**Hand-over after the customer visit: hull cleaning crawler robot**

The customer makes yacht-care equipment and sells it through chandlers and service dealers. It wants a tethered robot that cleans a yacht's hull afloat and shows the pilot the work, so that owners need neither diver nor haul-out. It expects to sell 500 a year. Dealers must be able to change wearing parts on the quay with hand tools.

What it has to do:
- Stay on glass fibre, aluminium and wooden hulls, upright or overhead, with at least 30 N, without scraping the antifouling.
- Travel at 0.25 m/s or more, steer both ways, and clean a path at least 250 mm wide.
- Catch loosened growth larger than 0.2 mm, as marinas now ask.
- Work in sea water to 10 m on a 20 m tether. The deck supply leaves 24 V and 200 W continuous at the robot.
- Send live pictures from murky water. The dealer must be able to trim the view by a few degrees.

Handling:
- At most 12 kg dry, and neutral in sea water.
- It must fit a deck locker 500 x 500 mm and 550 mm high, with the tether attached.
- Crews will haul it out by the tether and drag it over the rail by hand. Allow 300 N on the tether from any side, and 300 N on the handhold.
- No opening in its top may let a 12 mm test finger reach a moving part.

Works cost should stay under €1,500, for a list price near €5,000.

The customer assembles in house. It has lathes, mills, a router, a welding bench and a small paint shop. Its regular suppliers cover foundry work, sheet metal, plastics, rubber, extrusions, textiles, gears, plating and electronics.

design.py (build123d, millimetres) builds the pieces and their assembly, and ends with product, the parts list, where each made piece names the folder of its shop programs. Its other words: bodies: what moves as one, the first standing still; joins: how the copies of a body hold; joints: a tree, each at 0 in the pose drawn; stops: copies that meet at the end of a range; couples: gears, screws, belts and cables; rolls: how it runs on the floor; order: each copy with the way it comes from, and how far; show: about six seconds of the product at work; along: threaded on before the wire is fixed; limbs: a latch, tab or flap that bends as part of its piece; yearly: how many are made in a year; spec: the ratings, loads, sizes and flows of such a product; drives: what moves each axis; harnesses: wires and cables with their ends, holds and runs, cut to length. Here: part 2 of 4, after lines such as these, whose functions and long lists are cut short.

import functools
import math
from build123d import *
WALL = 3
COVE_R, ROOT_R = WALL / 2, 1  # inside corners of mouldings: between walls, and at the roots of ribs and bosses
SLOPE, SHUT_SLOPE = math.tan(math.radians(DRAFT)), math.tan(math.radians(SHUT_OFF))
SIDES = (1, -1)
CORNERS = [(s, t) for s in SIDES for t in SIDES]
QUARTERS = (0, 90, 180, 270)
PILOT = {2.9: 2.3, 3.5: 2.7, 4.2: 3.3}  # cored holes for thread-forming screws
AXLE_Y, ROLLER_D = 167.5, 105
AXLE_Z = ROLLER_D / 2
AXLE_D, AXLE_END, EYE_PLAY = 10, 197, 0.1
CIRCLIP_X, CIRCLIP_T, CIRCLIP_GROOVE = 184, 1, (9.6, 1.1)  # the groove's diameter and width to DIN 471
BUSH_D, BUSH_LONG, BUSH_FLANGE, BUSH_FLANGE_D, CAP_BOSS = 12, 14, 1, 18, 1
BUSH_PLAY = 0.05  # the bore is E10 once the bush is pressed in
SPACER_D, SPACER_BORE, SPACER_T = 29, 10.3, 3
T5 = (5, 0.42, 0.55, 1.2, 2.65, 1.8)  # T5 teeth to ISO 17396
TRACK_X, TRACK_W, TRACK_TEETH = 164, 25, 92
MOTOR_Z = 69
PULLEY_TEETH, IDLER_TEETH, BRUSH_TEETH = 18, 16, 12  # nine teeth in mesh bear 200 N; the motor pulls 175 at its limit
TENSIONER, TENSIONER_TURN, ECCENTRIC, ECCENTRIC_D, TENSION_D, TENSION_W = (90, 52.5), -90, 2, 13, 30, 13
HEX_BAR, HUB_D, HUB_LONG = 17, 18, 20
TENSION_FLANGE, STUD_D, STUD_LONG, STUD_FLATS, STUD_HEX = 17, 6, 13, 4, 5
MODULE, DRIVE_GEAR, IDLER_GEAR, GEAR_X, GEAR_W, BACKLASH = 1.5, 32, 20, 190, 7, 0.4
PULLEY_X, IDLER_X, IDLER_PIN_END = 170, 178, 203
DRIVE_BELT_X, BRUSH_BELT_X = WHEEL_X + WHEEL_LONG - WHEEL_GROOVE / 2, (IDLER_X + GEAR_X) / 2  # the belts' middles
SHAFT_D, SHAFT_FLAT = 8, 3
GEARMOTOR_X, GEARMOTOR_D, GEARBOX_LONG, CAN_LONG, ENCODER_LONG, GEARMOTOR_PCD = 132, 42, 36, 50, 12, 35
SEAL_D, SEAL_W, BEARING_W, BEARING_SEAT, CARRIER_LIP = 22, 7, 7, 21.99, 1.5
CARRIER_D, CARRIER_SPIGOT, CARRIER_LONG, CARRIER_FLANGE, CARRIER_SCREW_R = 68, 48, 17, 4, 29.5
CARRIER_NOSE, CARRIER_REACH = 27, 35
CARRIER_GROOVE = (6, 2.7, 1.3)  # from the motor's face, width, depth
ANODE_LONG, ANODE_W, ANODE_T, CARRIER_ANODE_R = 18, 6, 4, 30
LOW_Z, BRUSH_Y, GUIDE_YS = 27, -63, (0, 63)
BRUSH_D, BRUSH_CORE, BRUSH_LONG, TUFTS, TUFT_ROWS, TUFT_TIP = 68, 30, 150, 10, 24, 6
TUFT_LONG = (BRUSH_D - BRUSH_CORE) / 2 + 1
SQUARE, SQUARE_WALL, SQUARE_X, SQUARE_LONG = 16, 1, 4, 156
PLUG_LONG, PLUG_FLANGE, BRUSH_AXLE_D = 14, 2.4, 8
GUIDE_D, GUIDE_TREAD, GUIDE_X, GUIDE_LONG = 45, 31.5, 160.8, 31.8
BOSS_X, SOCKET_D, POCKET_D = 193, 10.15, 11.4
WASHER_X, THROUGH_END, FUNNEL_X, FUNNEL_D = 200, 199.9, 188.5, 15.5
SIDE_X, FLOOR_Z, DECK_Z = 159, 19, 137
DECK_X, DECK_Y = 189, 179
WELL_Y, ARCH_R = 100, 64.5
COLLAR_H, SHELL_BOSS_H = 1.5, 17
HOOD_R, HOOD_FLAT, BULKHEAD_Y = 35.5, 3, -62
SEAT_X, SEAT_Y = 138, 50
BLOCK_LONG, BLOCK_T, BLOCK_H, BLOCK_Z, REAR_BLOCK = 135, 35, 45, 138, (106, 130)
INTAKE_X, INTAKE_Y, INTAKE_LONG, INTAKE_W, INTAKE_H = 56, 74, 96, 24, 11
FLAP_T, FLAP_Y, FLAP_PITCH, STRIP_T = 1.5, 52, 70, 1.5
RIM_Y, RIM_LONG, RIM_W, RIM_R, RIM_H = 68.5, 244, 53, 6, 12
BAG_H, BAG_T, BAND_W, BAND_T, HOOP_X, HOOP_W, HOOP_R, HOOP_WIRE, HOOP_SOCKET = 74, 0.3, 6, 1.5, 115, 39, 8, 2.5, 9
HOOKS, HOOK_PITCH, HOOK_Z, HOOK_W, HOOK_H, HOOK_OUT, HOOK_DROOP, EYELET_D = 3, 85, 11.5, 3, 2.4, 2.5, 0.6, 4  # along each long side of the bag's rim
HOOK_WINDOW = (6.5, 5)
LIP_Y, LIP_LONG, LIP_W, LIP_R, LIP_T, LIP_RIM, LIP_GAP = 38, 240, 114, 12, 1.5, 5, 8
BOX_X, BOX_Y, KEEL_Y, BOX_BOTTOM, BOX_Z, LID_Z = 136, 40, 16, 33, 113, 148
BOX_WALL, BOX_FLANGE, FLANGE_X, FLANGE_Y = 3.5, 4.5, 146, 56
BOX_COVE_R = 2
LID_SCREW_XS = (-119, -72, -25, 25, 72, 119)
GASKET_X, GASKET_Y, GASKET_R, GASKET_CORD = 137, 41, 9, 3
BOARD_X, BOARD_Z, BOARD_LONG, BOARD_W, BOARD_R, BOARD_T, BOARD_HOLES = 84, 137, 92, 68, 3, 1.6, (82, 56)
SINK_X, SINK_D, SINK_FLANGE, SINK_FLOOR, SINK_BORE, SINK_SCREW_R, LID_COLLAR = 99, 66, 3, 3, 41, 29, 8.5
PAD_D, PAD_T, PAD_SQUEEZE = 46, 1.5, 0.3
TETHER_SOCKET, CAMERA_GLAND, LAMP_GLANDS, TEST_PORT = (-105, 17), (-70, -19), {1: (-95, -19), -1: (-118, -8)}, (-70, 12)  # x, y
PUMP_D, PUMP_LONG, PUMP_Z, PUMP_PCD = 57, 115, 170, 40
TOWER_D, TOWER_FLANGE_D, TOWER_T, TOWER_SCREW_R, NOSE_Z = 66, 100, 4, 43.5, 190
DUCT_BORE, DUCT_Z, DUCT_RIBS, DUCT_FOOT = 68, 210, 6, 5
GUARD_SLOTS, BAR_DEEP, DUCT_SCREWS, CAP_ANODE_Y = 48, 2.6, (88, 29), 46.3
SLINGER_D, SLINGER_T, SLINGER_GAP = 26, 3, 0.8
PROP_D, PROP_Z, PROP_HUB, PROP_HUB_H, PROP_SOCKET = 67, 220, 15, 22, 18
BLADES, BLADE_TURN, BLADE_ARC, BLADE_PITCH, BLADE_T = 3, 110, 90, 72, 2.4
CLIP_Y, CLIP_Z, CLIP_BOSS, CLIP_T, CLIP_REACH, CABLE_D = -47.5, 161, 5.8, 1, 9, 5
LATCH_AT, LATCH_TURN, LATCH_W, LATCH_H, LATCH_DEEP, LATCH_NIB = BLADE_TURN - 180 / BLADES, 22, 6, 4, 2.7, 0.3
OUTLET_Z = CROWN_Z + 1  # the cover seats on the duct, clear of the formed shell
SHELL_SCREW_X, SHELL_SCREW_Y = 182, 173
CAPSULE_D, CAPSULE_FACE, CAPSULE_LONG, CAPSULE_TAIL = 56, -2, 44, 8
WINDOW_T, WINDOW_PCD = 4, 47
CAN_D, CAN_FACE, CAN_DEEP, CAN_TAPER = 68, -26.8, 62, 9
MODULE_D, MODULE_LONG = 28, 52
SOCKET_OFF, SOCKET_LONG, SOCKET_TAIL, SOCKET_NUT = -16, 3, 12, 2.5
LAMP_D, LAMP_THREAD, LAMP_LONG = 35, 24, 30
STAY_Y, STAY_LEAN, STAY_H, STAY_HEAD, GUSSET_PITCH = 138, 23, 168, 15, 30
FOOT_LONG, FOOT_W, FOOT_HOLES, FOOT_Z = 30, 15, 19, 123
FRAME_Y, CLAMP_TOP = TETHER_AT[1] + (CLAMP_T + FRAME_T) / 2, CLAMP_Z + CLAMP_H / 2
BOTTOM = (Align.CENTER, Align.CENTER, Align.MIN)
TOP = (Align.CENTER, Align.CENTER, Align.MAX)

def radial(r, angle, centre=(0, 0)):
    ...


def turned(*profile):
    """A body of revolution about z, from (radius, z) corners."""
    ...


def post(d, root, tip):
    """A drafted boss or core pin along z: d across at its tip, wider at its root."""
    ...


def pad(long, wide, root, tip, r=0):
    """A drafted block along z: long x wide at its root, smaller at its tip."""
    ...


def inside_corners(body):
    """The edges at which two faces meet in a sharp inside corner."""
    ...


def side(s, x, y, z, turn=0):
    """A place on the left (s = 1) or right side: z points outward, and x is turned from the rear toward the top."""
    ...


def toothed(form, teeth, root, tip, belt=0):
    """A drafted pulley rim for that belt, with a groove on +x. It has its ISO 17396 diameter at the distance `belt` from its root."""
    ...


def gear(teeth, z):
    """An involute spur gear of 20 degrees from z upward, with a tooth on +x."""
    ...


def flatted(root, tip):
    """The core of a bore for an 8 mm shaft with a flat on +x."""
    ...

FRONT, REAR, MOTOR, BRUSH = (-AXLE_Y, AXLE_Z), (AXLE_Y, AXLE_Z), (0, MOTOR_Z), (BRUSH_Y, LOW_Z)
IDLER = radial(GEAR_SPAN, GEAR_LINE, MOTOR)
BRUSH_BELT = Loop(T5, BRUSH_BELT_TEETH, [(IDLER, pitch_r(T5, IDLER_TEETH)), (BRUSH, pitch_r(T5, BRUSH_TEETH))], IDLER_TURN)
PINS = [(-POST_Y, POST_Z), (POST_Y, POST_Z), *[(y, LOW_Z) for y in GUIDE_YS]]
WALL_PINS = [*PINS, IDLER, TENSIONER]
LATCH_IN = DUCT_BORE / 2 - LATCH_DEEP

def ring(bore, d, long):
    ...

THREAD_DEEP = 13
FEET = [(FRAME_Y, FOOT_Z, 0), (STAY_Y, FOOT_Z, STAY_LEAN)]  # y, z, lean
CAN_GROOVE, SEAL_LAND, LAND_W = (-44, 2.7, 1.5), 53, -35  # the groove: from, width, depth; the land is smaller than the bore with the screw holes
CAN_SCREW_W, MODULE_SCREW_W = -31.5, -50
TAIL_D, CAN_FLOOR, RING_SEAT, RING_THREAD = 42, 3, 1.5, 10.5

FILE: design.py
def make_camera_can():
    r, end = CAPSULE_D / 2, CAN_FACE - CAN_DEEP
    with BuildPart() as can:
        add(turned((0, end), (CAN_D / 2 - 3, end), (CAN_D / 2, end + CAN_TAPER), (CAN_D / 2, CAN_FACE), (r + 0.8, CAN_FACE), (r, CAN_FACE - 2), (r, LAND_W - 0.3),
                   (SEAL_LAND / 2, LAND_W - 4.3), (SEAL_LAND / 2, end + CAN_FLOOR), (0, end + CAN_FLOOR)))
        with Locations((SOCKET_OFF, 0, end)):
            Hole(5.1, CAN_FLOOR + 1)
        with Locations((0, 0, CAN_SCREW_W)):
            Cylinder(1.7, CAN_D, rotation=(0, 90, 0), mode=Mode.SUBTRACT)
    return can.part


def make_window():
    with BuildPart() as window:
        Cylinder(CAPSULE_D / 2, WINDOW_T, align=BOTTOM)
        with PolarLocations(WINDOW_PCD / 2, 4, 45):
            Hole(1.7)
    return window.part


# ---- Chassis ----

SEAT_Z = BOX_Z - BOX_FLANGE
FLOOR_TOP = FLOOR_Z + WALL
SEAT_FEET = [(SEAT_Y, FLOOR_TOP), (-SEAT_Y, LOW_Z + HOOD_R - 6)]
LOCK_Y, LOCK_LONG, LOCK_W, LOCK_T, LOCK_NUT_Z = 26, 26, 10, 3, 26
LOCK_PEG = 4
LOCK_PEGS = [(s * SEAT_X - (LOCK_W + LOCK_PEG) / 2 - 0.05, LOCK_Y + (LOCK_W + LOCK_PEG) / 2 + 0.05) for s in SIDES]
SHAFT_SLOT, SLOT_SEAL_W = CARRIER_NOSE + 2, CARRIER_NOSE + 9
NOSE_SEAT, SLOT_RISE = CARRIER_NOSE + 0.2, 12  # the slot's close foot, and how far above the shaft its wide part ends
EYES = [(FRONT, AXLE_D + EYE_PLAY), (REAR, AXLE_D + EYE_PLAY), (BRUSH, BRUSH_AXLE_D + EYE_PLAY)]
ANCHOR_BOLTS = [radial(s * FOOT_HOLES / 2, lean, (y, z)) for y, z, lean in FEET for s in SIDES]


def well(inset):
    """The tub between the two roller arches, or the room in it."""
    r, top = ARCH_R + inset, AXLE_Y - 4.5 - inset
    with BuildPart() as tub:
        with BuildSketch(Plane.YZ):
            with BuildLine():
                crown = (top, AXLE_Z + math.sqrt(r ** 2 - (AXLE_Y - top) ** 2))
                Polyline((0, FLOOR_Z), (AXLE_Y - r - 0.4, FLOOR_Z), (AXLE_Y - r, AXLE_Z))
                RadiusArc((AXLE_Y - r, AXLE_Z), crown, r)
                Polyline(crown, (top + 0.3, DECK_Z), (0, DECK_Z))
                mirror(about=Plane.YZ)
            make_face()
        extrude(amount=SIDE_X, both=True)
        if inset:
            add(pad(2 * (SIDE_X - inset + 0.3), 2 * DECK_Y, DECK_Z, FLOOR_Z), mode=Mode.INTERSECT)
    return tub.part


def brush_room(r):
    """The tunnel under the brush's hood, which is shut off from the suction chamber."""
    rear, front = BRUSH_Y + r, BRUSH_Y - HOOD_FLAT - r
    with BuildPart() as room:
        with BuildSketch(Plane.YZ) as tunnel:
            Polygon((front - 0.2, FLOOR_Z), (rear + 0.2, FLOOR_Z), (rear - 0.4, LOW_Z + r), (front + 0.4, LOW_Z + r), align=None)
            fillet(tunnel.vertices().group_by(Axis.Y)[-1], r)
            Polygon((-WELL_Y - 0.3, FLOOR_Z), (0, FLOOR_Z), (0, MOTOR_Z), (-WELL_Y + 0.3, MOTOR_Z), align=None, mode=Mode.INTERSECT)
        extrude(amount=SIDE_X, both=True)
        add(pad(2 * (SIDE_X - WALL + 0.3), 2 * DECK_Y, FLOOR_Z, MOTOR_Z), mode=Mode.INTERSECT)
    return room.part


def anchor_pads(s):
    """Pads behind the anchor's feet, coved into the deck; the front one reaches down to the box's seat."""
    face, under = SIDE_X + COLLAR_H, DECK_Z - WALL
    with BuildPart() as pads:
        with BuildSketch(Plane.YZ.offset(s * SIDE_X)):
            with Locations(Location((STAY_Y, FOOT_Z), STAY_LEAN)):
                SlotCenterToCenter(FOOT_HOLES, FOOT_W + WALL)
            with Locations((FRAME_Y, DECK_Z)):
                RectangleRounded(FOOT_LONG + 8, DECK_Z - SEAT_Z + 8, WALL, align=(Align.CENTER, Align.MAX))
        extrude(amount=s * (COLLAR_H + WALL))
        with BuildSketch(Plane.XZ):
            with Locations((s * (face + DECK_X) / 2, under)):
                RectangleRounded(DECK_X - face, under - MOTOR_Z, ROOT_R, align=(Align.CENTER, Align.MAX))
        extrude(amount=DECK_Y, both=True, mode=Mode.SUBTRACT)
    return pads.part


def make_chassis(eyes=EYES):
    with BuildPart() as room:
        add(well(WALL))
        fillet(room.edges().filter_by_position(Axis.Z, FLOOR_TOP, DECK_Z - 1).filter_by_position(Axis.Y, 0, DECK_Y), COVE_R)
    with BuildPart() as tunnel:
        add(brush_room(HOOD_R))
        fillet([e for e in tunnel.edges() if abs(e.center().X) > SEAT_X and e.center().Z > FLOOR_TOP], COVE_R)
    with BuildPart() as chassis:
        add(well(0))
        with BuildSketch(Plane.XY.offset(DECK_Z)):
            RectangleRounded(2 * DECK_X, 2 * DECK_Y, 10)
        extrude(amount=-WALL)
        for s in SIDES:  # central roller supports
            with Locations((0, s * (WELL_Y + DECK_Y) / 2)):
                add(pad(4.5, DECK_Y - WELL_Y - 2, DECK_Z - WALL, AXLE_Z - 11))
        fillet(inside_corners(chassis).filter_by_position(Axis.Y, 2 - DECK_Y, DECK_Y - 2), COVE_R)
        add(room.part, mode=Mode.SUBTRACT)
        add(brush_room(HOOD_R + WALL))
        fillet(inside_corners(chassis).sort_by(SortBy.LENGTH)[-1], WALL / 4)  # the narrow valley between hood and front arch
        with Locations((0, BULKHEAD_Y)):
            add(pad(2 * SIDE_X - 2, 3.8, LOW_Z + HOOD_R, DECK_Z - 1))
        fillet(inside_corners(chassis).filter_by_position(Axis.Z, FLOOR_Z, DECK_Z - 2 * WALL), COVE_R)
        with BuildPart():  # a rib on the rear arch, for two foam blocks
            with Locations((0, (WELL_Y + DECK_Y) / 2 + 1)):
                add(pad(WALL, DECK_Y - WELL_Y - 2, AXLE_Z, DECK_Z - 1))
            add(well(WALL / 2), mode=Mode.INTERSECT)
        with GridLocations(2 * SHELL_SCREW_X, 2 * SHELL_SCREW_Y, 2, 2):
            add(post(9, DECK_Z - WALL, DECK_Z - SHELL_BOSS_H))
            add(post(PILOT[4.2], DECK_Z, DECK_Z - SHELL_BOSS_H), mode=Mode.SUBTRACT)
        fillet([e for e in inside_corners(chassis) if e.length > 3 * WALL], ROOT_R)
        for s in SIDES:  # seats of floor and motor box
            with Locations((s * (SIDE_X - 17), 36)):
                add(pad(30, 44, FLOOR_TOP, FLOOR_TOP + WALL))
            for y, foot in SEAT_FEET:
                with Locations((s * (SEAT_X + SIDE_X) / 2, y)):
                    add(pad(SIDE_X - SEAT_X - 2, 3.8, foot, SEAT_Z))
                with Locations((s * SEAT_X, y)):
                    add(post(11, foot, SEAT_Z))
        fillet(inside_corners(chassis).filter_by_position(Axis.Z, FLOOR_TOP + 1, SEAT_Z - 1).filter_by_position(Axis.Y, -WELL_Y, WELL_Y), ROOT_R)
        for s in SIDES:
            with Locations(Location((s * (SIDE_X - 6), -18)), Location((s * (SEAT_X - 5), WELL_Y - 3), 90)):
                add(pad(8, WALL, FLOOR_TOP, FLOOR_TOP + 8))
            with Locations((s * SEAT_X, LOCK_Y)):
                add([post(12, FLOOR_TOP, LOCK_NUT_Z + WALL), post(9, FLOOR_TOP, FLOOR_Z)])
                add([hexagon(6.9, 1, LOCK_NUT_Z, WALL), *[post(4.3, z, FLOOR_TOP) for z in (LOCK_NUT_Z + WALL, FLOOR_Z)]], mode=Mode.SUBTRACT)
            for y, foot in SEAT_FEET:
                with Locations((s * SEAT_X, y)):
                    add([post(7, foot, SEAT_Z - 12), post(PILOT[4.2], SEAT_Z, SEAT_Z - 12)], mode=Mode.SUBTRACT)
        with Locations(*LOCK_PEGS):  # each stops its lock both ways; both stand to the right, so the floor goes in one way up
            add(post(LOCK_PEG, FLOOR_TOP, FLOOR_Z - LOCK_T))
        add(tunnel.part, mode=Mode.SUBTRACT)
        with Locations((0, BRUSH_Y)):  # hanger of the brush's axle
            add(pad(WALL, 24, LOW_Z + HOOD_R + 0.5, FLOOR_Z))
        for at, d in eyes:
            with Locations(side(1, 0, *at)):
                Cylinder(d / 2, 2 * WALL, mode=Mode.SUBTRACT)
        with Locations(*[side(s, SIDE_X, *at) for s in SIDES for at in WALL_PINS]):  # collars that locate the pins
            add(turned((SOCKET_D / 2, 0), (7.5, 0), (7.3, COLLAR_H), (SOCKET_D / 2 + 0.4, COLLAR_H), (SOCKET_D / 2, COLLAR_H - 0.4)))
        for s in SIDES:
            add(anchor_pads(s))
            with BuildSketch(Plane.YZ.offset(s * (SIDE_X + COLLAR_H))):
                add(wall_openings())
            extrude(amount=-s * (COLLAR_H + 4.5), mode=Mode.SUBTRACT)
            for long, wide in ((PULLEY_X - SIDE_X, SHAFT_SLOT), (DECK_X - SIDE_X, SHAFT_D + 2)):  # the carriers' noses and the shafts pass down through the deck
                with Locations((s * (SIDE_X + long / 2), 0, DECK_Z)):
                    Box(long, wide, WALL, align=TOP, mode=Mode.SUBTRACT)
    return chassis.part


def wall_openings():
    """Screw holes, a drain, and the slots of motor shaft and brush in a side wall.
    The motor's slot narrows to a seat for the carrier's nose, which bears the drive belt's pull and keeps the gears in mesh."""
    with BuildSketch() as openings:
        for places, d in (([*PINS, IDLER], 5.5), ([TENSIONER], STUD_D + 0.3), (ANCHOR_BOLTS, 4.5)):
            with Locations(*places):
                Circle(d / 2)
        with Locations((12 - WELL_Y, LOW_Z + HOOD_R + 2)):
            Circle(4)
        SlotCenterPoint((0, DECK_Z), (0, MOTOR_Z + SLOT_RISE), SHAFT_SLOT)
        SlotCenterPoint((0, DECK_Z), (0, MOTOR_Z - 1), NOSE_SEAT)
        SlotCenterPoint((BRUSH_Y, FLOOR_Z), BRUSH, SQUARE + 9)
    return openings.sketch


def make_float_block():
    """Four on the bulkhead and two on the rear arch's rib: with the rollers' discs they bring the flooded robot to 10.6 litres, neutral in sea water."""
    with BuildPart() as block:
        Box(BLOCK_LONG, BLOCK_T, BLOCK_H)
    return block.part


def make_slot_seal():
    """Grips the carrier's nose; the suction draws it onto the side wall, and its shelf up against the notch in the deck."""
    top = DECK_Z - WALL - MOTOR_Z
    with BuildPart() as patch:
        with BuildSketch() as outline:
            with Locations((0, top)):
                Rectangle(SLOT_SEAL_W, top + SLOT_SEAL_W / 2, align=(Align.CENTER, Align.MAX))
            fillet(outline.vertices().group_by(Axis.Y)[0], 12)
            Circle(CARRIER_NOSE / 2 - 0.4, mode=Mode.SUBTRACT)
        extrude(amount=WALL)
        for wide, long in ((SLOT_SEAL_W, PULLEY_X + WALL - SIDE_X), (SLOT_SEAL_W / 2, DECK_X - SIDE_X)):
            with Locations((0, top)):
                Box(wide, WALL, long, align=(Align.CENTER, Align.MAX, Align.MIN))
        fillet(patch.edges().group_by(Axis.Z)[0].sort_by(Axis.Y)[-1], COVE_R)
    return patch.part


def hook_cores():
    """The blades that reach the bag's hooks through the floor; their backs and sides lean, to shut on the upper half."""
    with BuildPart() as pair:
        for z in (-LIP_RIM, HOOK_Z + 0.3):
            with BuildSketch(Plane.XY.offset(z)):
                with Locations((0, RIM_W / 2 - 0.3 + z * SLOPE)):
                    Rectangle(HOOK_WINDOW[0] - 2 * z * SHUT_SLOPE, HOOK_WINDOW[1] - z * (SLOPE + SHUT_SLOPE), align=(Align.CENTER, Align.MIN))
        loft(ruled=True)
        mirror(about=Plane.XZ)
    with BuildPart() as blades:
        with Locations((0, RIM_Y)):
            with GridLocations(HOOK_PITCH, 0, HOOKS, 1):
                add(pair.part)
    return blades.part


def make_floor(sockets=HOOP_WIRE - 0.08):
    """The filter holder: two intakes within the bag's rim, whose hooks hold a clogged bag down against the pump, and underneath the rim of the suction lip."""
    front, rear = BRUSH_Y + HOOD_R + WALL + 0.6, WELL_Y - 0.8
    heel, toe = RIM_W / 2 - 0.5, RIM_W / 2 + HOOK_OUT
    with BuildPart() as hooks:
        with BuildSketch(Plane.YZ):
            Polygon((heel, HOOK_Z), (toe, HOOK_Z - HOOK_DROOP), (toe, HOOK_Z + HOOK_DROOP), (heel, HOOK_Z + HOOK_H), align=None)
            mirror(about=Plane.YZ)
        extrude(amount=HOOK_W / 2, both=True)
    with BuildPart() as floor:
        with BuildSketch():
            with Locations((0, (front + rear) / 2)):
                RectangleRounded(2 * SIDE_X - 8.8, rear - front, 1)
        extrude(amount=WALL)
        with Locations((0, front + 3), (0, 10)):  # ribs
            add(pad(2 * SEAT_X - 28, 2, WALL, WALL + 7))
        for y, long, wide, r, root, tip in ((RIM_Y, RIM_LONG, RIM_W, RIM_R, WALL, WALL + RIM_H), (LIP_Y, LIP_LONG, LIP_W, LIP_R, 0, -LIP_RIM)):
            with Locations((0, y)):
                add(pad(long, wide, root, tip, r))
                add(pad(long - 3.6, wide - 3.6, tip, root, r - 1.8), mode=Mode.SUBTRACT)
        with Locations((0, RIM_Y)):  # sockets for the bag's hoops
            with GridLocations(2 * HOOP_X, HOOP_W, 2, 2):
                add(post(5.6, WALL, WALL + RIM_H))
                with Locations((0, 0, WALL + RIM_H)):
                    Cylinder(sockets / 2, HOOP_SOCKET, align=TOP, mode=Mode.SUBTRACT)
        with Locations(*[(s * INTAKE_X, INTAKE_Y) for s in SIDES]):
            add(pad(INTAKE_LONG + 5, INTAKE_W + 5, WALL, INTAKE_H, 7.5))
            add(pad(INTAKE_LONG, INTAKE_W, 0, INTAKE_H, 5), mode=Mode.SUBTRACT)
        with Locations(*[(s * INTAKE_X + t * FLAP_PITCH / 2, FLAP_Y) for s in SIDES for t in SIDES]):
            add(post(6.5, WALL, INTAKE_H))
            fillet(inside_corners(floor).filter_by_position(Axis.Z, -1, WALL + 1), ROOT_R)
            add(post(PILOT[2.9], INTAKE_H, 2.5), mode=Mode.SUBTRACT)
        add(hook_cores(), mode=Mode.SUBTRACT)
        with Locations((0, RIM_Y)):
            with GridLocations(HOOK_PITCH, 0, HOOKS, 1):
                add(hooks.part)
        with BuildSketch():
            with Locations(*[(s * SEAT_X, LOCK_Y) for s in SIDES]):
                SlotOverall(LOCK_LONG + 1, LOCK_W + 1, rotation=90)
            for x, y in LOCK_PEGS:
                SlotCenterPoint((x + 2, y), (x, y), LOCK_PEG + 1)
        extrude(amount=WALL, mode=Mode.SUBTRACT)
    return floor.part


def band(long, wide, r, thick, high):
    """A thin wall round a rounded rectangle."""
    with BuildPart() as wall:
        with BuildSketch():
            RectangleRounded(long + 2 * thick, wide + 2 * thick, r + thick)
            RectangleRounded(long, wide, r, mode=Mode.SUBTRACT)
        extrude(amount=high)
    return wall.part


def make_suction_lip():
    """Throttles the inflow to a gap of 8 mm, and folds over barnacles. At 24 m3/h that puts 1 kPa on the floor within it: 27 N of hold, beside the jet's 13."""
    with BuildPart() as lip:
        add(band(LIP_LONG, LIP_W, LIP_R, LIP_T, FLOOR_Z - LIP_GAP))
        fillet(lip.faces().sort_by(Axis.Z)[-1].inner_wires()[0].edges(), ROOT_R)
    return lip.part


def bag_form(grow):
    """The room in the filter bag, or its outside."""
    with BuildPart() as form:
        with BuildSketch():
            RectangleRounded(RIM_LONG + 2 * grow, RIM_W + 2 * grow, RIM_R + grow)
        extrude(amount=BAG_H - BAG_T + grow)
        fillet(form.edges().group_by(Axis.Z)[-1], RIM_R - 1 + grow)
    return form.part


def make_filter_bag():
    """Nylon mesh of 180 microns, 0.05 m2, between the intakes and the propeller; it comes out with the floor.
    Six eyelets in its doubled hem button onto the rim's hooks, and the band seals it below them."""
    with BuildPart() as bag:
        add(bag_form(BAG_T))
        add(bag_form(0), mode=Mode.SUBTRACT)
        with BuildSketch(Plane.XZ):
            with Locations((0, EYELET_Z)):
                with GridLocations(HOOK_PITCH, 0, HOOKS, 1):
                    Circle(EYELET_D / 2)
        extrude(amount=RIM_W, both=True, mode=Mode.SUBTRACT)
    return bag.part


BAG_Z, HOOP_Z = FLOOR_TOP + ROOT_R, FLOOR_TOP + RIM_H - HOOP_SOCKET
HOOP_H = BAG_Z + BAG_H - BAG_T - HOOP_WIRE / 2 - HOOP_Z
EYELET_Z = FLOOR_Z + HOOK_Z + HOOK_H / 2 - BAG_Z


def make_bag_hoop():
    with BuildPart() as hoop:
        with BuildLine(Plane.XZ):
            FilletPolyline((0, 0), (0, HOOP_H), (HOOP_W, HOOP_H), (HOOP_W, 0), radius=HOOP_R)
        with BuildSketch():
            Circle(HOOP_WIRE / 2)
        sweep()
    return hoop.part


def make_flap():
    wide = INTAKE_Y + INTAKE_W / 2 + 10 - FLAP_Y
    with BuildPart() as flap:
        with BuildSketch():
            with Locations((0, wide / 2 - 6)):
                RectangleRounded(INTAKE_LONG + 8, wide, 6)
            with GridLocations(FLAP_PITCH, 0, 2, 1):
                Circle(1.6, mode=Mode.SUBTRACT)
        extrude(amount=FLAP_T)
    return flap.part


def make_flap_strip():
    with BuildPart() as strip:
        with BuildSketch():
            RectangleRounded(INTAKE_LONG, 10, 2)
            with GridLocations(FLAP_PITCH, 0, 2, 1):
                Circle(1.6, mode=Mode.SUBTRACT)
        extrude(amount=STRIP_T)
    return strip.part


def make_floor_lock():
    with BuildPart() as lock:
        with BuildSketch():
            SlotOverall(LOCK_LONG, LOCK_W)
            Circle(2.15, mode=Mode.SUBTRACT)
        extrude(amount=LOCK_T)
    return lock.part


# ---- Motor box and pump ----

CARRIER_SEAT = GEARMOTOR_X + CARRIER_LONG - CARRIER_FLANGE
PEGS = [(s * 96, s * SEAT_Y) for s in SIDES]
GASKET_GROOVE = (3.9, 2.3)  # width, depth
TOWER_GROOVE = (33, 2.7, 1.5)  # inner radius, width, depth
GLAND_THREAD, GLAND_NUT, GLAND_PANEL = 7, 5, 2
GLAND_H, NUT_FLATS = 21, {12: 18, 16: 22}  # M12 glands to EN 62444, and the M16 body of the tether's socket
PILOT_D, PILOT_H = 25, 2  # the motors' centring bosses
SEAL_Z = NOSE_Z - 2 * SEAL_W  # two seals, with grease between them
CAP_SPIGOT, CAP_FOOT = TOWER_D - 1.6, LID_Z - LID_COLLAR + 0.5
SPIGOT_GROOVE = (LID_Z - 5.7, *CARRIER_GROOVE[1:])  # of pump cap and heat sink: from, width, depth
SINK_Z = BOARD_Z + PAD_T - PAD_SQUEEZE
LID_PORTS = [CAMERA_GLAND, *LAMP_GLANDS.values(), TEST_PORT]
SINK_SCREWS = [radial(SINK_SCREW_R, a + 45, (SINK_X, 0)) for a in QUARTERS]
DUCT_HOLES = [(s * DUCT_SCREWS[0] / 2, t * DUCT_SCREWS[1] / 2) for s, t in CORNERS]


def trough(inset):
    """The motor box's body with its chamfered keel, or the room in it."""
    with BuildPart() as body:
        with BuildSketch(Plane.YZ) as keel:
            Polygon(*[(s * y, z) for s in SIDES for y, z in [(KEEL_Y - 0.45 * inset, BOX_BOTTOM + inset), (85 - 1.3 * inset, BOX_Z)][::s]], align=None)
            fillet(keel.vertices().group_by(Axis.Y)[0], 10 - inset)
        extrude(amount=BOX_X, both=True)
        add(pad(2 * (BOX_X - inset), 2 * (BOX_Y - inset), BOX_Z, BOX_BOTTOM, 8 - inset), mode=Mode.INTERSECT)
    return body.part


def make_motor_box():
    with BuildPart() as box:
        add([trough(0), pad(2 * FLANGE_X, 2 * FLANGE_Y, BOX_Z, SEAT_Z, 6)])
        add(trough(BOX_WALL), mode=Mode.SUBTRACT)
        fillet(inside_corners(box), BOX_COVE_R)
        with Locations(*[(x, s * SEAT_Y) for s in SIDES for x in LID_SCREW_XS]):
            add(post(7.5, SEAT_Z, SEAT_Z - 9))
            add(post(PILOT[3.5], BOX_Z, SEAT_Z - 9), mode=Mode.SUBTRACT)
        with Locations(*[side(s, 0, *MOTOR) for s in SIDES]):  # collars for the motor carriers
            add(post(CARRIER_SPIGOT + 6, BOX_X - 2, CARRIER_SEAT))
            with PolarLocations(CARRIER_SCREW_R, 4, 45):
                add(post(7.5, BOX_X - 2, CARRIER_SEAT))
        fillet(inside_corners(box), ROOT_R)
        with Locations(*[side(s, 0, *MOTOR) for s in SIDES]):
            with PolarLocations(CARRIER_SCREW_R, 4, 45):
                add(post(PILOT[3.5], CARRIER_SEAT, BOX_X - 1), mode=Mode.SUBTRACT)
            add(carrier_bore(), mode=Mode.SUBTRACT)
        with BuildSketch(Plane.XY.offset(BOX_Z)):
            for grow, mode in ((GASKET_GROOVE[0] / 2, Mode.ADD), (-GASKET_GROOVE[0] / 2, Mode.SUBTRACT)):
                RectangleRounded(2 * (GASKET_X + grow), 2 * (GASKET_Y + grow), GASKET_R + grow, mode=mode)
        extrude(amount=-GASKET_GROOVE[1], mode=Mode.SUBTRACT)
        with GridLocations(2 * SEAT_X, 2 * SEAT_Y, 2, 2):
            add(post(4.6, BOX_Z, SEAT_Z), mode=Mode.SUBTRACT)
        with Locations(*PEGS):
            add(post(4.3, BOX_Z, SEAT_Z), mode=Mode.SUBTRACT)
    return box.part


def carrier_bore():
    r = CARRIER_SPIGOT / 2 + 0.15
    return turned((0, BOX_X - 5), (r, BOX_X - 5), (r, CARRIER_SEAT - 1.5), (r + 0.6, CARRIER_SEAT), (0, CARRIER_SEAT))


def make_lid():
    ceiling = LID_Z - BOX_WALL
    with BuildPart() as lid:
        add(pad(2 * BOX_X, 2 * BOX_Y, BOX_Z, LID_Z, 8))
        fillet(lid.faces().sort_by(Axis.Z)[-1].edges(), 2.5)
        add(pad(2 * FLANGE_X, 2 * FLANGE_Y, BOX_Z, BOX_Z + BOX_FLANGE, 6))
        fillet(inside_corners(lid), BOX_COVE_R)
        with BuildPart():  # gussets
            with Locations(*[(x, 0) for x in (-96, -48, 0, 48, 96)]):
                add(pad(2.6, 2 * FLANGE_Y, BOX_Z, LID_Z))
            with BuildSketch(Plane.YZ):
                Polygon(*[(s * y, z) for s in SIDES for y, z in [(FLANGE_Y - 1, BOX_Z + BOX_FLANGE), (BOX_Y - 1, LID_Z - 8)][::s]], align=None)
            extrude(amount=BOX_X, both=True, mode=Mode.INTERSECT)
        fillet([e for e in inside_corners(lid) if e.length > BOX_WALL], ROOT_R)
        add(pad(2 * (BOX_X - BOX_WALL), 2 * (BOX_Y - BOX_WALL), BOX_Z, ceiling, 8 - BOX_WALL), mode=Mode.SUBTRACT)
        fillet(inside_corners(lid).group_by(Axis.Z)[-1], BOX_COVE_R)
        with PolarLocations(TOWER_SCREW_R, 4, 45):
            add(post(7.5, ceiling, ceiling - 10.5))
            add(post(PILOT[3.5], LID_Z, LID_Z - 11.5), mode=Mode.SUBTRACT)
        with Locations((BOARD_X, 0)):
            with GridLocations(*BOARD_HOLES, 2, 2):
                add(post(6.2, ceiling, BOARD_Z))
                add(post(PILOT[2.9], BOARD_Z, ceiling + 1), mode=Mode.SUBTRACT)
        for x, r in ((0, CAP_SPIGOT / 2 + 0.15), (SINK_X, CARRIER_SPIGOT / 2 + 0.15)):  # collars for pump cap and heat sink
            with Locations((x, 0)):
                add(post(2 * r + 4.6, ceiling, LID_Z - LID_COLLAR))
                add(turned((0, LID_Z - LID_COLLAR), (r - 0.04, LID_Z - LID_COLLAR), (r + 0.04, LID_Z - 1.2), (r + 0.5, LID_Z), (0, LID_Z)), mode=Mode.SUBTRACT)
        roots = [e for e in inside_corners(lid) if round(e.center().Z, 2) == ceiling]
        fillet([e for e in roots if e.center().X > TOWER_D / 2 + BOX_WALL], ROOT_R)  # not the pump's collar, which would make a lump with the wall
        with Locations(*SINK_SCREWS, *DUCT_HOLES):
            add(post(6.2, ceiling, LID_Z - LID_COLLAR - 0.8))
            add(post(PILOT[2.9], LID_Z, LID_Z - 7.6), mode=Mode.SUBTRACT)
        for at, d in [(TETHER_SOCKET, 16), *[(at, 12) for at in LID_PORTS]]:  # gland holes, with pockets that hold their nuts
            with Locations(at):
                add([post(d + 0.2, ceiling, LID_Z), hexagon(NUT_FLATS[d] + 0.5, d, ceiling, BOX_WALL - GLAND_PANEL)], mode=Mode.SUBTRACT)
        with Locations(*[(x, s * SEAT_Y) for s in SIDES for x in LID_SCREW_XS]):
            add(post(3.9, BOX_Z, BOX_Z + BOX_FLANGE), mode=Mode.SUBTRACT)
        with GridLocations(2 * SEAT_X, 2 * SEAT_Y, 2, 2):
            add(post(4.6, BOX_Z, BOX_Z + BOX_FLANGE), mode=Mode.SUBTRACT)
        with Locations(*PEGS):
            add(turned((0, BOX_Z), (2, BOX_Z), (1.95, BOX_Z - 3), (1.4, BOX_Z - 4), (0, BOX_Z - 4)))
    return lid.part


def spigot_groove(d):
    z, wide, deep = SPIGOT_GROOVE
    return turned((d / 2 - deep, z), (d, z), (d, z + wide), (d / 2 - deep, z + wide))


def make_heat_sink():
    """A cup through the lid: the board's back lies on its floor, on a pad, and the pump's inflow washes its inside.
    A track bridge has 12 K/W to the sea: it runs 17 degrees over it at 1.5 A, and 60 at its limit."""
    r, top = CARRIER_SPIGOT / 2 - 0.05, LID_Z + SINK_FLANGE
    with BuildPart() as sink:
        add(turned((0, SINK_Z), (r - 0.5, SINK_Z), (r, SINK_Z + 0.5), (r, LID_Z), (SINK_D / 2, LID_Z), (SINK_D / 2, top - 0.5), (SINK_D / 2 - 0.5, top), (SINK_BORE / 2 + 0.5, top),
                   (SINK_BORE / 2, top - 0.5), (SINK_BORE / 2, SINK_Z + SINK_FLOOR), (0, SINK_Z + SINK_FLOOR)))
        add(spigot_groove(2 * r), mode=Mode.SUBTRACT)
        with Locations((0, 0, top)):
            with PolarLocations(SINK_SCREW_R, 4, 45):
                Hole(1.7)
    return sink.part


def make_anode():
    """Zinc, 2 Ah: at 0.4 mA it guards one aluminium piece against its stainless screws and shaft for 5000 hours afloat."""
    with BuildPart() as anode:
        Box(ANODE_LONG, ANODE_W, ANODE_T, align=BOTTOM)
        Hole(1.6)
    return anode.part

CAP_OUTSIDE = [(CAP_SPIGOT / 2 - 0.55, CAP_FOOT), (CAP_SPIGOT / 2 - 0.05, CAP_FOOT + 0.5), (CAP_SPIGOT / 2 - 0.05, LID_Z), (TOWER_FLANGE_D / 2, LID_Z), (TOWER_FLANGE_D / 2, LID_Z + TOWER_T),  # radius, z
               (TOWER_D / 2, LID_Z + TOWER_T), (TOWER_D / 2, PUMP_Z + TOWER_T - 2), (TOWER_D / 2 - 2, PUMP_Z + TOWER_T), (SEAL_D / 2 + WALL, PUMP_Z + TOWER_T),
               (SEAL_D / 2 + WALL, NOSE_Z - 0.5), (SEAL_D / 2 + WALL - 0.5, NOSE_Z)]
CAP_SEAT = [(SEAL_D / 2 + 0.4, NOSE_Z), (SEAL_D / 2, NOSE_Z - 1), (SEAL_D / 2, SEAL_Z), (8, SEAL_Z)]
CAP_INSIDE = [(PUMP_D / 2 + 1.3, CAP_FOOT), (PUMP_D / 2 + 0.5, CAP_FOOT + 0.8), (PUMP_D / 2 + 0.5, PUMP_Z), (PILOT_D / 2 + 0.05, PUMP_Z), (PILOT_D / 2 + 0.05, PUMP_Z + PILOT_H + 0.3), (8, PUMP_Z + PILOT_H + 0.3)]


def make_pump_cap():
    """The motor's heat sink: it takes 26 W from the motor's face into the pump's inflow, and stays within 10 degrees of the sea.
    It has its own four screws, and seals twice: on the lid's face, and in its collar, where the squeeze needs no screw."""
    groove, wide, deep = TOWER_GROOVE
    with BuildPart() as cap:
        add(turned(*CAP_OUTSIDE, *CAP_SEAT, *CAP_INSIDE[::-1]))
        add(spigot_groove(CAP_SPIGOT - 0.1), mode=Mode.SUBTRACT)
        with Locations((0, 0, LID_Z)):
            add(ring(2 * groove, 2 * (groove + wide), deep), mode=Mode.SUBTRACT)
            with PolarLocations(PUMP_PCD / 2, 4):
                Hole(2.15)
            with PolarLocations(TOWER_SCREW_R, 4, 45):
                Hole(2)
            with Locations(*DUCT_HOLES):
                Hole(1.7)
            with Locations((0, CAP_ANODE_Y)):
                Hole(1.5)
    return cap.part


CARRIER_SEAL = CARRIER_REACH - SEAL_W
CARRIER_BEARING = CARRIER_SEAL - CARRIER_LIP - BEARING_W
CARRIER_BORE = [(PILOT_D / 2 + 0.05, 0), (PILOT_D / 2 + 0.05, PILOT_H + 0.2), (SEAL_D / 2 + 0.3, PILOT_H + 0.2), (SEAL_D / 2 + 0.3, CARRIER_BEARING - 1),  # radius, z
                (BEARING_SEAT / 2, CARRIER_BEARING), (BEARING_SEAT / 2, CARRIER_BEARING + BEARING_W), (9, CARRIER_BEARING + BEARING_W)]
CARRIER_MOUTH = [(SEAL_D / 2 + 0.4, CARRIER_REACH), (SEAL_D / 2, CARRIER_REACH - 1), (SEAL_D / 2, CARRIER_SEAL), (9, CARRIER_SEAL)]


def make_carrier():
    """Holds a gearmotor and leads its heat to the sea. Its nose carries the shaft seal, and a 608 bearing 21 mm from the belt; z = 0 is the motor's face."""
    r, nose, neck = CARRIER_SPIGOT / 2 - 0.05, CARRIER_NOSE / 2, CARRIER_LONG - CARRIER_FLANGE
    z, wide, deep = CARRIER_GROOVE
    with BuildPart() as carrier:
        add(turned((r - 0.5, 0), (r, 0.5), (r, z), (r - deep, z), (r - deep, z + wide), (r, z + wide), (r, neck), (CARRIER_D / 2, neck), (CARRIER_D / 2, CARRIER_LONG - 0.5),
                   (CARRIER_D / 2 - 0.5, CARRIER_LONG), (nose, CARRIER_LONG), (nose, CARRIER_REACH - 0.8), (nose - 0.8, CARRIER_REACH), *CARRIER_MOUTH, *CARRIER_BORE[::-1]))
        with PolarLocations(GEARMOTOR_PCD / 2, 4):
            Hole(2.15)
        with PolarLocations(CARRIER_SCREW_R, 4, 45):
            Hole(2)
        with Locations((CARRIER_ANODE_R, 0)):
            Hole(1.5)
    return carrier.part


def cage_r(z):
    """The inside of the duct's ribs and bars: a cone, on which the mould's halves shut between them."""
    return DUCT_BORE / 2 + (OUTLET_Z - DUCT_Z) * SLOPE + WALL + 0.2 + (DUCT_Z - z) * SHUT_SLOPE


def make_duct():
    """Stands on six ribs. The bars between them leave slots of 4 mm at most, which keep the 5 mm cables from shaft and blades."""
    bore, foot = DUCT_BORE / 2, LID_Z + TOWER_T
    mouth = bore + (OUTLET_Z - DUCT_Z) * SLOPE
    outer = mouth + WALL
    with BuildPart() as duct:
        for count, thick, root, waist, top in ((DUCT_RIBS, 4, 49, 43, DUCT_Z + 14), (GUARD_SLOTS, 2.4, cage_r(foot) + BAR_DEEP, cage_r(DUCT_Z) + BAR_DEEP, DUCT_Z + 7)):
            with BuildPart(mode=Mode.PRIVATE) as rib:
                with Locations((bore + 7, 0)):
                    add(pad(18, thick, foot, top))
                add(turned((mouth + 1, foot), (root, foot), (waist, DUCT_Z + 2), (mouth + 2, top), (mouth + 1, top)), mode=Mode.INTERSECT)
            with PolarLocations(0, count):
                add(rib.part)
        add(turned((mouth, DUCT_Z), (outer, DUCT_Z), (bore + WALL, OUTLET_Z - 1), (bore + WALL - 0.7, OUTLET_Z), (bore, OUTLET_Z)))
        add(turned((outer, foot), (TOWER_FLANGE_D / 2, foot), (TOWER_FLANGE_D / 2 - 0.05, foot + DUCT_FOOT), (outer, foot + DUCT_FOOT)))
        add(turned((0, foot), (cage_r(foot), foot), (cage_r(DUCT_Z), DUCT_Z), (0, DUCT_Z)), mode=Mode.SUBTRACT)
        with PolarLocations(TOWER_SCREW_R - 1.5, 4, 45):  # pockets over the pump cap's screws
            add(pad(11, 7.6, foot, foot + 3.3), mode=Mode.SUBTRACT)
        with Locations((0, CAP_ANODE_Y + 2)):  # room for the anode
            add(pad(ANODE_LONG + 1.5, ANODE_W + 5.5, NOSE_Z, foot), mode=Mode.SUBTRACT)
        with Locations(*DUCT_HOLES):
            add(post(3.3, foot + DUCT_FOOT, foot), mode=Mode.SUBTRACT)
        with Locations((0, CLIP_Y)):  # boss for the lamp cable's clip
            add(post(CLIP_BOSS, foot, CLIP_Z))
            add(post(PILOT[2.9], CLIP_Z, foot), mode=Mode.SUBTRACT)
        with PolarLocations((LATCH_IN + bore + 1) / 2, BLADES, LATCH_AT):  # lugs for the outlet cover's hooks; they pass between the propeller's blades
            add(pad(LATCH_DEEP + 1, LATCH_W, OUTLET_Z, OUTLET_Z - LATCH_H))
    return duct.part


def make_slinger():
    """Grips the pump's shaft, roofs its seals and throws the grit off."""
    return ring(SHAFT_D - 0.4, SLINGER_D, SLINGER_T)


def blade_stations():
    """Angle, height and thickness at even steps from a blade's leading edge to its trailing edge."""
    return [(-BLADE_ARC * u, PROP_HUB_H / 2 + BLADE_PITCH * BLADE_ARC * u / 360, BLADE_T * (1 - 2.2 * u * u)) for u in (k / 8 - 0.5 for k in range(9))]


def under_blade(inner, outer):
    """The room under one blade, between two radii; its ends lean, where the mould's halves shut on each other."""
    stations = blade_stations()
    with BuildPart() as ramp:
        for angle, z, _ in stations:
            with BuildSketch(Plane.XZ.rotated((0, 0, angle))):
                Polygon((inner, -5), (outer, -5), (outer, z), (inner, z), align=None)
        loft()
        for s, (angle, z, _) in zip(SIDES, (stations[0], stations[-1])):
            with BuildSketch(Plane.YZ.rotated((0, 0, angle)).offset(inner)):
                Polygon(*[(0, -5), (s * (z + 5) * SHUT_SLOPE, -5), (0, z)][::s], align=None)
            extrude(amount=outer - inner)
    return ramp.part


def make_propeller():
    """Left-handed, so that its drag tightens the screw; anticlockwise from above at 2800 rpm it lifts about 24 m3/h and takes 0.3 N m."""
    with BuildPart() as blade:
        for angle, z, thick in blade_stations():
            with BuildSketch(Plane.XZ.rotated((0, 0, angle))):
                Polygon((PROP_HUB / 2 - 1, z - 0.8 * thick), (PROP_D / 2, z - 0.45 * thick), (PROP_D / 2, z + 0.45 * thick), (PROP_HUB / 2 - 1, z + 0.8 * thick), align=None)
        loft()
        with BuildPart():  # under a blade the hub's draft runs the other way
            add(post(PROP_HUB + 0.6, PROP_HUB_H, 0))
            add(under_blade(PROP_HUB / 2 - 1.5, PROP_HUB), mode=Mode.INTERSECT)
    with BuildPart() as propeller:
        add(post(PROP_HUB, 0, PROP_HUB_H))
        fillet(propeller.edges().sort_by(Axis.Z)[-1], 1)
        with PolarLocations(0, BLADES, BLADE_TURN):
            add(blade.part)
        add([flatted(0, PROP_SOCKET), post(4.3, PROP_SOCKET, PROP_HUB_H)], mode=Mode.SUBTRACT)
    return propeller.part


# ---- Drive train and brush; z runs outward ----

DRIVE_SHAFT_LONG, PUMP_SHAFT_LONG, SHAFT_THREAD = PULLEY_X + HUB_LONG - 0.2 - GEARMOTOR_X, PROP_Z + PROP_SOCKET - PUMP_Z, 12
PULLEY_LONG, IDLER_LONG = GEAR_X + GEAR_W - PULLEY_X, GEAR_X + GEAR_W - IDLER_X
IDLER_PIN_D, JOURNAL_D, IDLER_PIN_LONG = 14, SHAFT_D - 0.1, IDLER_PIN_END - SIDE_X
SQUARE_END = SQUARE_X + SQUARE_LONG
SPACER_X = FUNNEL_X - SPACER_T - 0.2


HUB_GROOVE = (8, 4, 15)  # from, width, diameter
HUB_PLAY = 0.015


def hub_bore():
    with BuildSketch() as bore:
        Circle(SHAFT_D / 2 + HUB_PLAY)
        split(bisect_by=Plane.YZ.offset(SHAFT_FLAT + HUB_PLAY), keep=Keep.BOTTOM)
    return bore.sketch


def make_pulley_hub():
    """Takes the torque from the shaft's flat; its hexagon and groove key the acetal, which shrinks onto it. The hexagon's corners are turned off."""
    z, wide, d = HUB_GROOVE
    with BuildPart() as hub:
        with BuildSketch():
            RegularPolygon(HEX_BAR / 2, 6, major_radius=False)
            Circle(HUB_D / 2, mode=Mode.INTERSECT)
            add(hub_bore(), mode=Mode.SUBTRACT)
        extrude(amount=HUB_LONG)
        with Locations((0, 0, z)):
            add(ring(d, 2 * HEX_BAR, wide), mode=Mode.SUBTRACT)
    return hub.part


def make_drive_pulley():
    """A T5 pulley and a gear in one, moulded over the hub."""
    web, rim = PULLEY_LONG - GEAR_W, MODULE * (DRIVE_GEAR / 2 - 1.25) - WALL
    with BuildPart() as pulley:
        add([toothed(T5, PULLEY_TEETH, web, 0, GEAR_X - DRIVE_BELT_X), gear(DRIVE_GEAR, web)])
        add(turned((0, PULLEY_LONG), (rim, PULLEY_LONG), (rim - 0.1, web + WALL), (6.6, web + WALL), (6.5, HUB_LONG), (6.5, 0), (0, 0)), mode=Mode.SUBTRACT)
        add(make_pulley_hub(), mode=Mode.SUBTRACT)
    return pulley.part


def make_idler():
    """A T5 pulley and a gear in one, cored from both ends."""
    web, rim = IDLER_LONG - GEAR_W, MODULE * (IDLER_GEAR / 2 - 1.25) - WALL
    with BuildPart() as idler:
        add([toothed(T5, IDLER_TEETH, web, 0, GEAR_X - BRUSH_BELT_X), gear(IDLER_GEAR, web)])
        add(turned((6.2, IDLER_LONG), (rim, IDLER_LONG), (rim - 0.1, web + WALL), (6.3, web + WALL)), mode=Mode.SUBTRACT)
        add(turned((6, 0), (8.7, 0), (8.45, web - 1), (6.25, web - 1)), mode=Mode.SUBTRACT)
        add([post(SHAFT_D + 0.15, z, IDLER_LONG / 2) for z in (0, IDLER_LONG)], mode=Mode.SUBTRACT)
    return idler.part


def make_idler_pin():
    shoulder, r = IDLER_X - 0.3 - SIDE_X, JOURNAL_D / 2
    with BuildPart() as pin:
        add(turned((0, 0), (AXLE_D / 2 - 0.4, 0), (AXLE_D / 2, 0.4), (AXLE_D / 2, COLLAR_H), (IDLER_PIN_D / 2, COLLAR_H), (IDLER_PIN_D / 2, shoulder),
                   (r, shoulder), (r, IDLER_PIN_LONG - 1), (r - 1, IDLER_PIN_LONG), (0, IDLER_PIN_LONG)))
        Cylinder(2.5, THREAD_DEEP - 3, align=BOTTOM, mode=Mode.SUBTRACT)
    return pin.part


TENSION_SEAT, TENSION_END = PULLEY_X - 0.3 - SIDE_X, GEAR_X + GEAR_W - SIDE_X


def make_tensioner_pin():
    """It is fitted at its slack end, and half a turn takes up 3.2 mm of drive belt. It is set last, with the covers on and the floor out: its stud stands through the side wall,
    a 4 mm spanner on the stud turns the roller in until the belt's upper run sounds 190 Hz (90 N), and the nut locks it."""
    r, stud = JOURNAL_D / 2, STUD_D / 2
    with BuildPart() as pin:
        add(turned((0, -STUD_LONG), (stud - 0.6, -STUD_LONG), (stud, 0.6 - STUD_LONG), (stud, 0), (AXLE_D / 2 - 0.4, 0), (AXLE_D / 2, 0.4), (AXLE_D / 2, COLLAR_H), (TENSION_FLANGE / 2, COLLAR_H),
                   (TENSION_FLANGE / 2, TENSION_SEAT), (r, TENSION_SEAT), (r, IDLER_PIN_LONG - 1), (r - 1, IDLER_PIN_LONG), (0, IDLER_PIN_LONG)))
        with BuildSketch(Plane.XY.offset(-STUD_LONG)):
            RegularPolygon(STUD_FLATS / 2, 6, major_radius=False)
        extrude(amount=-STUD_HEX)
        with Locations((ECCENTRIC, 0, TENSION_SEAT)):
            Cylinder(ECCENTRIC_D / 2 - 0.1, TENSION_END - TENSION_SEAT, align=BOTTOM)
    return pin.part


ROLLER_OUTSIDE = [(9.5, PULLEY_LONG), (10, PULLEY_LONG - 0.5), (10, TENSION_W), (TENSION_D / 2 - 1, TENSION_W), (TENSION_D / 2, TENSION_W - 1), (TENSION_D / 2, 0)]  # radius, z


def make_tension_roller():
    return turned(*ROLLER_OUTSIDE, (ECCENTRIC_D / 2, 0), (ECCENTRIC_D / 2, PULLEY_LONG))


def plug(root, tip):
    """A spigot with four flats that is pushed into the brush's square tube."""
    flats = SQUARE - 2 * SQUARE_WALL + 0.08
    with BuildPart() as spigot:
        add(post(SQUARE - 0.4, root, tip))
        add(pad(flats, flats, root, tip), mode=Mode.INTERSECT)
    return spigot.part


def make_brush_pulley():
    teeth, end = IDLER_X - SQUARE_END, BOSS_X - 0.3 - SQUARE_END
    with BuildPart() as pulley:
        add([plug(0, -PLUG_LONG), post(SQUARE, teeth - 2.5, 0), post(21, teeth, teeth - 2.5), toothed(T5, BRUSH_TEETH, teeth, end, BRUSH_BELT_X - IDLER_X)])
        add([post(BRUSH_AXLE_D + 0.2, z, teeth) for z in (-PLUG_LONG, end)], mode=Mode.SUBTRACT)
    return pulley.part


def make_brush_plug():
    with BuildPart() as end:
        add([plug(0, PLUG_LONG), post(BRUSH_CORE - 6, 0, -PLUG_FLANGE)])
        add([post(BRUSH_AXLE_D + 0.2, z, 4) for z in (PLUG_LONG, -PLUG_FLANGE)], mode=Mode.SUBTRACT)
    return end.part


def make_brush_tube():
    with BuildPart() as tube:
        with BuildSketch():
            RectangleRounded(SQUARE, SQUARE, 2 * SQUARE_WALL)
            offset(amount=-SQUARE_WALL, mode=Mode.SUBTRACT)
        extrude(amount=SQUARE_LONG)
    return tube.part


def make_guide_wheel():
    """Its tread presses the track's lower run down, so that the lugs stand 3 mm beyond its flange and the teeth 3 mm clear of the brush's pulley."""
    tread, end = GUIDE_TREAD / 2, TRACK_X + TRACK_W - GUIDE_X
    with BuildPart() as wheel:
        add(turned((0, 0), (GUIDE_D / 2, 0), (GUIDE_D / 2, 2), (tread + 0.15, 2.8), (tread - 0.2, end - 1), (tread - 0.8, end), (tread - 2.4, end), (tread - 2.85, 2.8),
                   (7.9, 2.8), (7.6, GUIDE_LONG), (0, GUIDE_LONG)))
        with PolarLocations(10.5, 6):
            add(pad(7, 2, 2.8, end - 2))
        add([post(AXLE_D + 0.2, z, GUIDE_LONG / 2) for z in (0, GUIDE_LONG)], mode=Mode.SUBTRACT)
    return wheel.part


def make_board():
    with BuildPart() as board:
        with BuildSketch():
            RectangleRounded(BOARD_LONG, BOARD_W, BOARD_R)
            with GridLocations(*BOARD_HOLES, 2, 2):
                Circle(1.6, mode=Mode.SUBTRACT)
        extrude(amount=BOARD_T)
    return board.part


# ---- Bought parts ----

def screw(d, long, head_d, head_h, key=0, dome=0.3, point=False):
    """A screw with a hexagon socket of that size, or else a cross recess."""
    tip = (0.1 * d, 0.8 * d) if point else (0.38 * d, 0.12 * d)
    with BuildPart() as body:
        add(turned((0, -long), (tip[0], -long), (d / 2, tip[1] - long), (d / 2, 0), (head_d / 2, 0), (head_d / 2, head_h), (0, head_h)))
        fillet(body.edges().filter_by(GeomType.CIRCLE).sort_by(Axis.Z)[-1], dome)
        with BuildSketch(Plane.XY.offset(head_h)):
            if key:
                RegularPolygon(key / 2, 6, major_radius=False)
            else:
                Rectangle(d, d / 4)
                Rectangle(d / 4, d)
        extrude(amount=-0.6 * head_h, mode=Mode.SUBTRACT)
    return body.part


def tapping(d, long):
    return screw(d, long, 1.9 * d, 0.83 * d, dome=0.35 * d, point=True)


def o_ring(bore, cord):
    with BuildPart() as seal:
        Torus((bore + cord) / 2, cord / 2)
    return seal.part


def make_gasket():
    with BuildPart() as gasket:
        with BuildSketch(mode=Mode.PRIVATE) as path:
            RectangleRounded(2 * GASKET_X, 2 * GASKET_Y, GASKET_R)
        line = path.sketch.wire()
        with BuildSketch(Plane(line @ 0, z_dir=line % 0)):
            Circle(GASKET_CORD / 2)
        sweep(path=line)
    return gasket.part


def make_shaft_seal():
    """Twin lips; the open side with the spring faces the water at +z."""
    r, out = SHAFT_D / 2, SEAL_D / 2
    return turned((out - 0.5, 0), (out, 0.7), (out, SEAL_W - 0.7), (out - 0.5, SEAL_W), (9, SEAL_W), (9, 2), (6, 2), (6.6, 5), (6.4, 6.6), (5.6, 6.6), (r, 5), (5.2, 2), (r, 0.7), (r, 0.3), (5.5, 0))


def make_bush():
    with BuildPart() as bush:
        Cylinder(BUSH_D / 2, BUSH_LONG, align=TOP)
        chamfer(bush.edges().filter_by(GeomType.CIRCLE).sort_by(Axis.Z)[0], 0.8, 0.8 * math.tan(math.radians(30)), reference=bush.faces().filter_by(GeomType.CYLINDER)[0])
        Cylinder(BUSH_FLANGE_D / 2, BUSH_FLANGE, align=BOTTOM)
        Hole((AXLE_D + BUSH_PLAY) / 2)
        rims = bush.edges().filter_by(GeomType.CIRCLE).group_by(Axis.Z)[-1].sort_by(SortBy.RADIUS)
        chamfer(rims[0], 0.3)
        fillet(rims[-1], 0.2)
    return bush.part


def motor_face(d, long, pcd):
    """A round motor or gearbox behind z = 0, with its centring boss and four M4 holes."""
    with BuildPart() as case:
        Cylinder(d / 2, long, align=TOP)
        chamfer(case.edges().filter_by(GeomType.CIRCLE), 0.6)
        with Locations((0, 0, -10), (0, 0, 6 - long)):  # joints of the end shields
            add(ring(d - 0.8, d + 1, 0.6), mode=Mode.SUBTRACT)
        Cylinder(PILOT_D / 2, PILOT_H, align=BOTTOM)
        with Locations((0, 0, PILOT_H)):
            Cylinder(9, 1, align=TOP, mode=Mode.SUBTRACT)
        with PolarLocations(pcd / 2, 4):
            Cylinder(2, 9, align=TOP, mode=Mode.SUBTRACT)
        Cylinder(SHAFT_D / 2 + 0.05, 40, mode=Mode.SUBTRACT)
    return case.part


def motor_shaft(flat_from, long):
    with BuildPart() as shaft:
        add(turned((0, -20), (SHAFT_D / 2, -20), (SHAFT_D / 2, long - 1), (SHAFT_D / 2 - 0.5, long), (2, long), (2, long - SHAFT_THREAD), (0, long - SHAFT_THREAD)))
        with Locations((SHAFT_FLAT + SHAFT_D / 2, 0, flat_from)):
            Box(SHAFT_D, SHAFT_D, long, align=BOTTOM, mode=Mode.SUBTRACT)
    return shaft.part


ENCODER_W, ENCODER_TOP = -GEARBOX_LONG - CAN_LONG - ENCODER_LONG / 2, 21


def make_track_motor():
    """The can and its encoder, with a six-way socket on +x."""
    with BuildPart() as motor:
        with Locations((0, 0, -GEARBOX_LONG)):
            Cylinder(GEARMOTOR_D / 2 - 0.5, CAN_LONG, align=TOP)
            Cylinder(GEARMOTOR_D / 2 - 3, CAN_LONG + ENCODER_LONG, align=TOP)
        with Locations(side(1, ENCODER_TOP, 0, ENCODER_W)):
            Box(19.5, 8, 12, align=TOP)
            Box(17.7, 6.1, 5.5, align=TOP, mode=Mode.SUBTRACT)
    return motor.part


def tuft_place(angle, z):
    """A tuft's root; the lowest tufts lean as far as the hull bends them."""
    x, y = radial(BRUSH_CORE / 2 - 1, angle)
    off, reach = (angle + 270) % 360 - 180, math.hypot(TUFT_LONG, TUFT_TIP / 2)
    lean = math.degrees(math.acos((LOW_Z + y) / reach) + math.acos(TUFT_LONG / reach)) if LOW_Z + y < reach else 0
    return Plane((x, y, z), z_dir=(*radial(1, math.copysign(max(abs(off), lean), off) - 90), 0))


def make_brush_roller():
    """Soft, and 7 mm proud of the rollers when free: the hundred tufts that lie on the hull push back with 4 N, a tenth of what the pump holds on with."""
    tuft = turned((0, 0), (1, 0), (TUFT_TIP / 2, TUFT_LONG), (0, TUFT_LONG))
    with BuildPart() as brush:
        Cylinder(BRUSH_CORE / 2, BRUSH_LONG, align=BOTTOM)
        with Locations(*[tuft_place((k + row / 2 + 0.25) * 360 / TUFTS, (row + 0.5) * BRUSH_LONG / TUFT_ROWS) for row in range(TUFT_ROWS) for k in range(TUFTS)]):
            add(tuft)
        with BuildSketch():
            RectangleRounded(SQUARE - 0.08, SQUARE - 0.08, SQUARE_WALL, rotation=BRUSH_BELT.phase2)
        extrude(amount=BRUSH_LONG, mode=Mode.SUBTRACT)
    return brush.part


def hexagon(flats, bore, z, high):
    with BuildPart() as nut:
        with BuildSketch(Plane.XY.offset(z)):
            RegularPolygon(flats / 2, 6, major_radius=False)
            Circle(bore / 2, mode=Mode.SUBTRACT)
        extrude(amount=high)
    return nut.part


def make_lock_nut():
    with BuildPart() as nut:
        add([hexagon(7, 4, 0, 3.2), turned((2, 3.2), (3.3, 3.2), (3.3, 4.5), (2.8, 5), (2, 5))])
    return nut.part


def make_circlip():
    inner, lug, lug_x = CIRCLIP_GROOVE[0] / 2, 3.3, 2.7
    with BuildPart() as clip:
        with BuildSketch():
            with Locations((0, 0.4)):
                Circle(inner + 1.4)
            with Locations((0, -3)):
                Rectangle(2 * lug_x + 3, inner + lug, align=(Align.CENTER, Align.MAX))
            Circle(inner + lug, mode=Mode.INTERSECT)
            Circle(inner, mode=Mode.SUBTRACT)
            Rectangle(2 * lug_x - 3, inner + 2 * lug, align=(Align.CENTER, Align.MAX), mode=Mode.SUBTRACT)
            with Locations(*[(s * lug_x, -6) for s in SIDES]):
                Circle(0.75, mode=Mode.SUBTRACT)
        extrude(amount=CIRCLIP_T)
    return clip.part


def make_test_plug():
    """Closes the port through which the shut box is tried with a vacuum."""
    with BuildPart() as body:
        add([turned((0, -GLAND_THREAD), (6, -GLAND_THREAD), (6, 4), (0, 4)), hexagon(15, 11, 0, 4)])
    return body.part


def gland(d, cable):
    r, bore, top = d / 2, cable / 2, GLAND_H
    with BuildPart() as body:
        add(turned((bore + 0.5, -GLAND_THREAD), (r, -GLAND_THREAD), (r, 6), (r + 1.2, 6), (r + 1.2, top - 4), (bore + 1.5, top), (bore + 0.05, top), (bore + 0.05, 8), (bore + 0.5, 8)))
        add([hexagon(d + 3, d - 1, 0, 5), hexagon(d + 3, d - 1, 6, 8)])
    return body.part


def make_cable_clip():
    loop = (-CLIP_REACH, CABLE_D / 2 + CLIP_T)
    with BuildPart() as clip:
        with BuildSketch(Plane.YZ):
            with Locations((-CLIP_REACH, 0)):
                Rectangle(CLIP_REACH + 4, 2 * CLIP_T, align=(Align.MIN, Align.MIN))
            with Locations(loop):
                Circle(CABLE_D / 2 + CLIP_T)
                Circle(CABLE_D / 2 + 0.05, mode=Mode.SUBTRACT)
        extrude(amount=4, both=True)
        Hole(1.6)
    return clip.part


def make_camera_socket():
    """M8 panel socket to IEC 61076-2-104, with a seal under its flange and an M10 x 0.75 body."""
    return turned((0, -SOCKET_TAIL - 3), (2.4, -SOCKET_TAIL - 3), (2.4, -SOCKET_TAIL), (5, -SOCKET_TAIL), (5, 0), (6.5, 0), (6.5, SOCKET_LONG), (4, SOCKET_LONG), (4, -4), (0, -4))


INLET_H = 15


def make_tether_socket():
    """M17 bulkhead socket, potted on its leads, with a seal under its flange and an M16 x 1.5 body."""
    with BuildPart() as body:
        add([turned((0, -GLAND_THREAD - 1), (8, -GLAND_THREAD - 1), (8, 0), (8.5, 0), (8.5, INLET_H), (7, INLET_H), (7, INLET_H - 10), (5.5, INLET_H - 10),
                    (5.5, INLET_H - 0.5), (0, INLET_H - 0.5)), hexagon(NUT_FLATS[16], 16, 0, 4)])
    return body.part


def make_seal_lip():
    """The rubber of an M4 bonded seal; it stands 0.15 proud of the steel on each side."""
    return turned((2.05, -0.15), (2.6, -0.15), (2.7, 0), (2.7, SEALING_T), (2.6, SEALING_T + 0.15), (2.05, SEALING_T + 0.15))


def make_camera_module():
    r = MODULE_D / 2
    return turned((0, -MODULE_LONG), (r, -MODULE_LONG), (r, 0), (r - 1.5, 0), (r - 2, -1), (r - 4, -1), (r - 4.5, -2), (7, -2), (7, -5), (0, -5))


def make_camera_lens():
    with BuildPart() as lens:
        Cylinder(7, 3.5, align=BOTTOM)
        fillet(lens.edges().sort_by(Axis.Z)[-1], 2.5)
    return lens.part


LAMP_TAIL = LAMP_LONG + 8
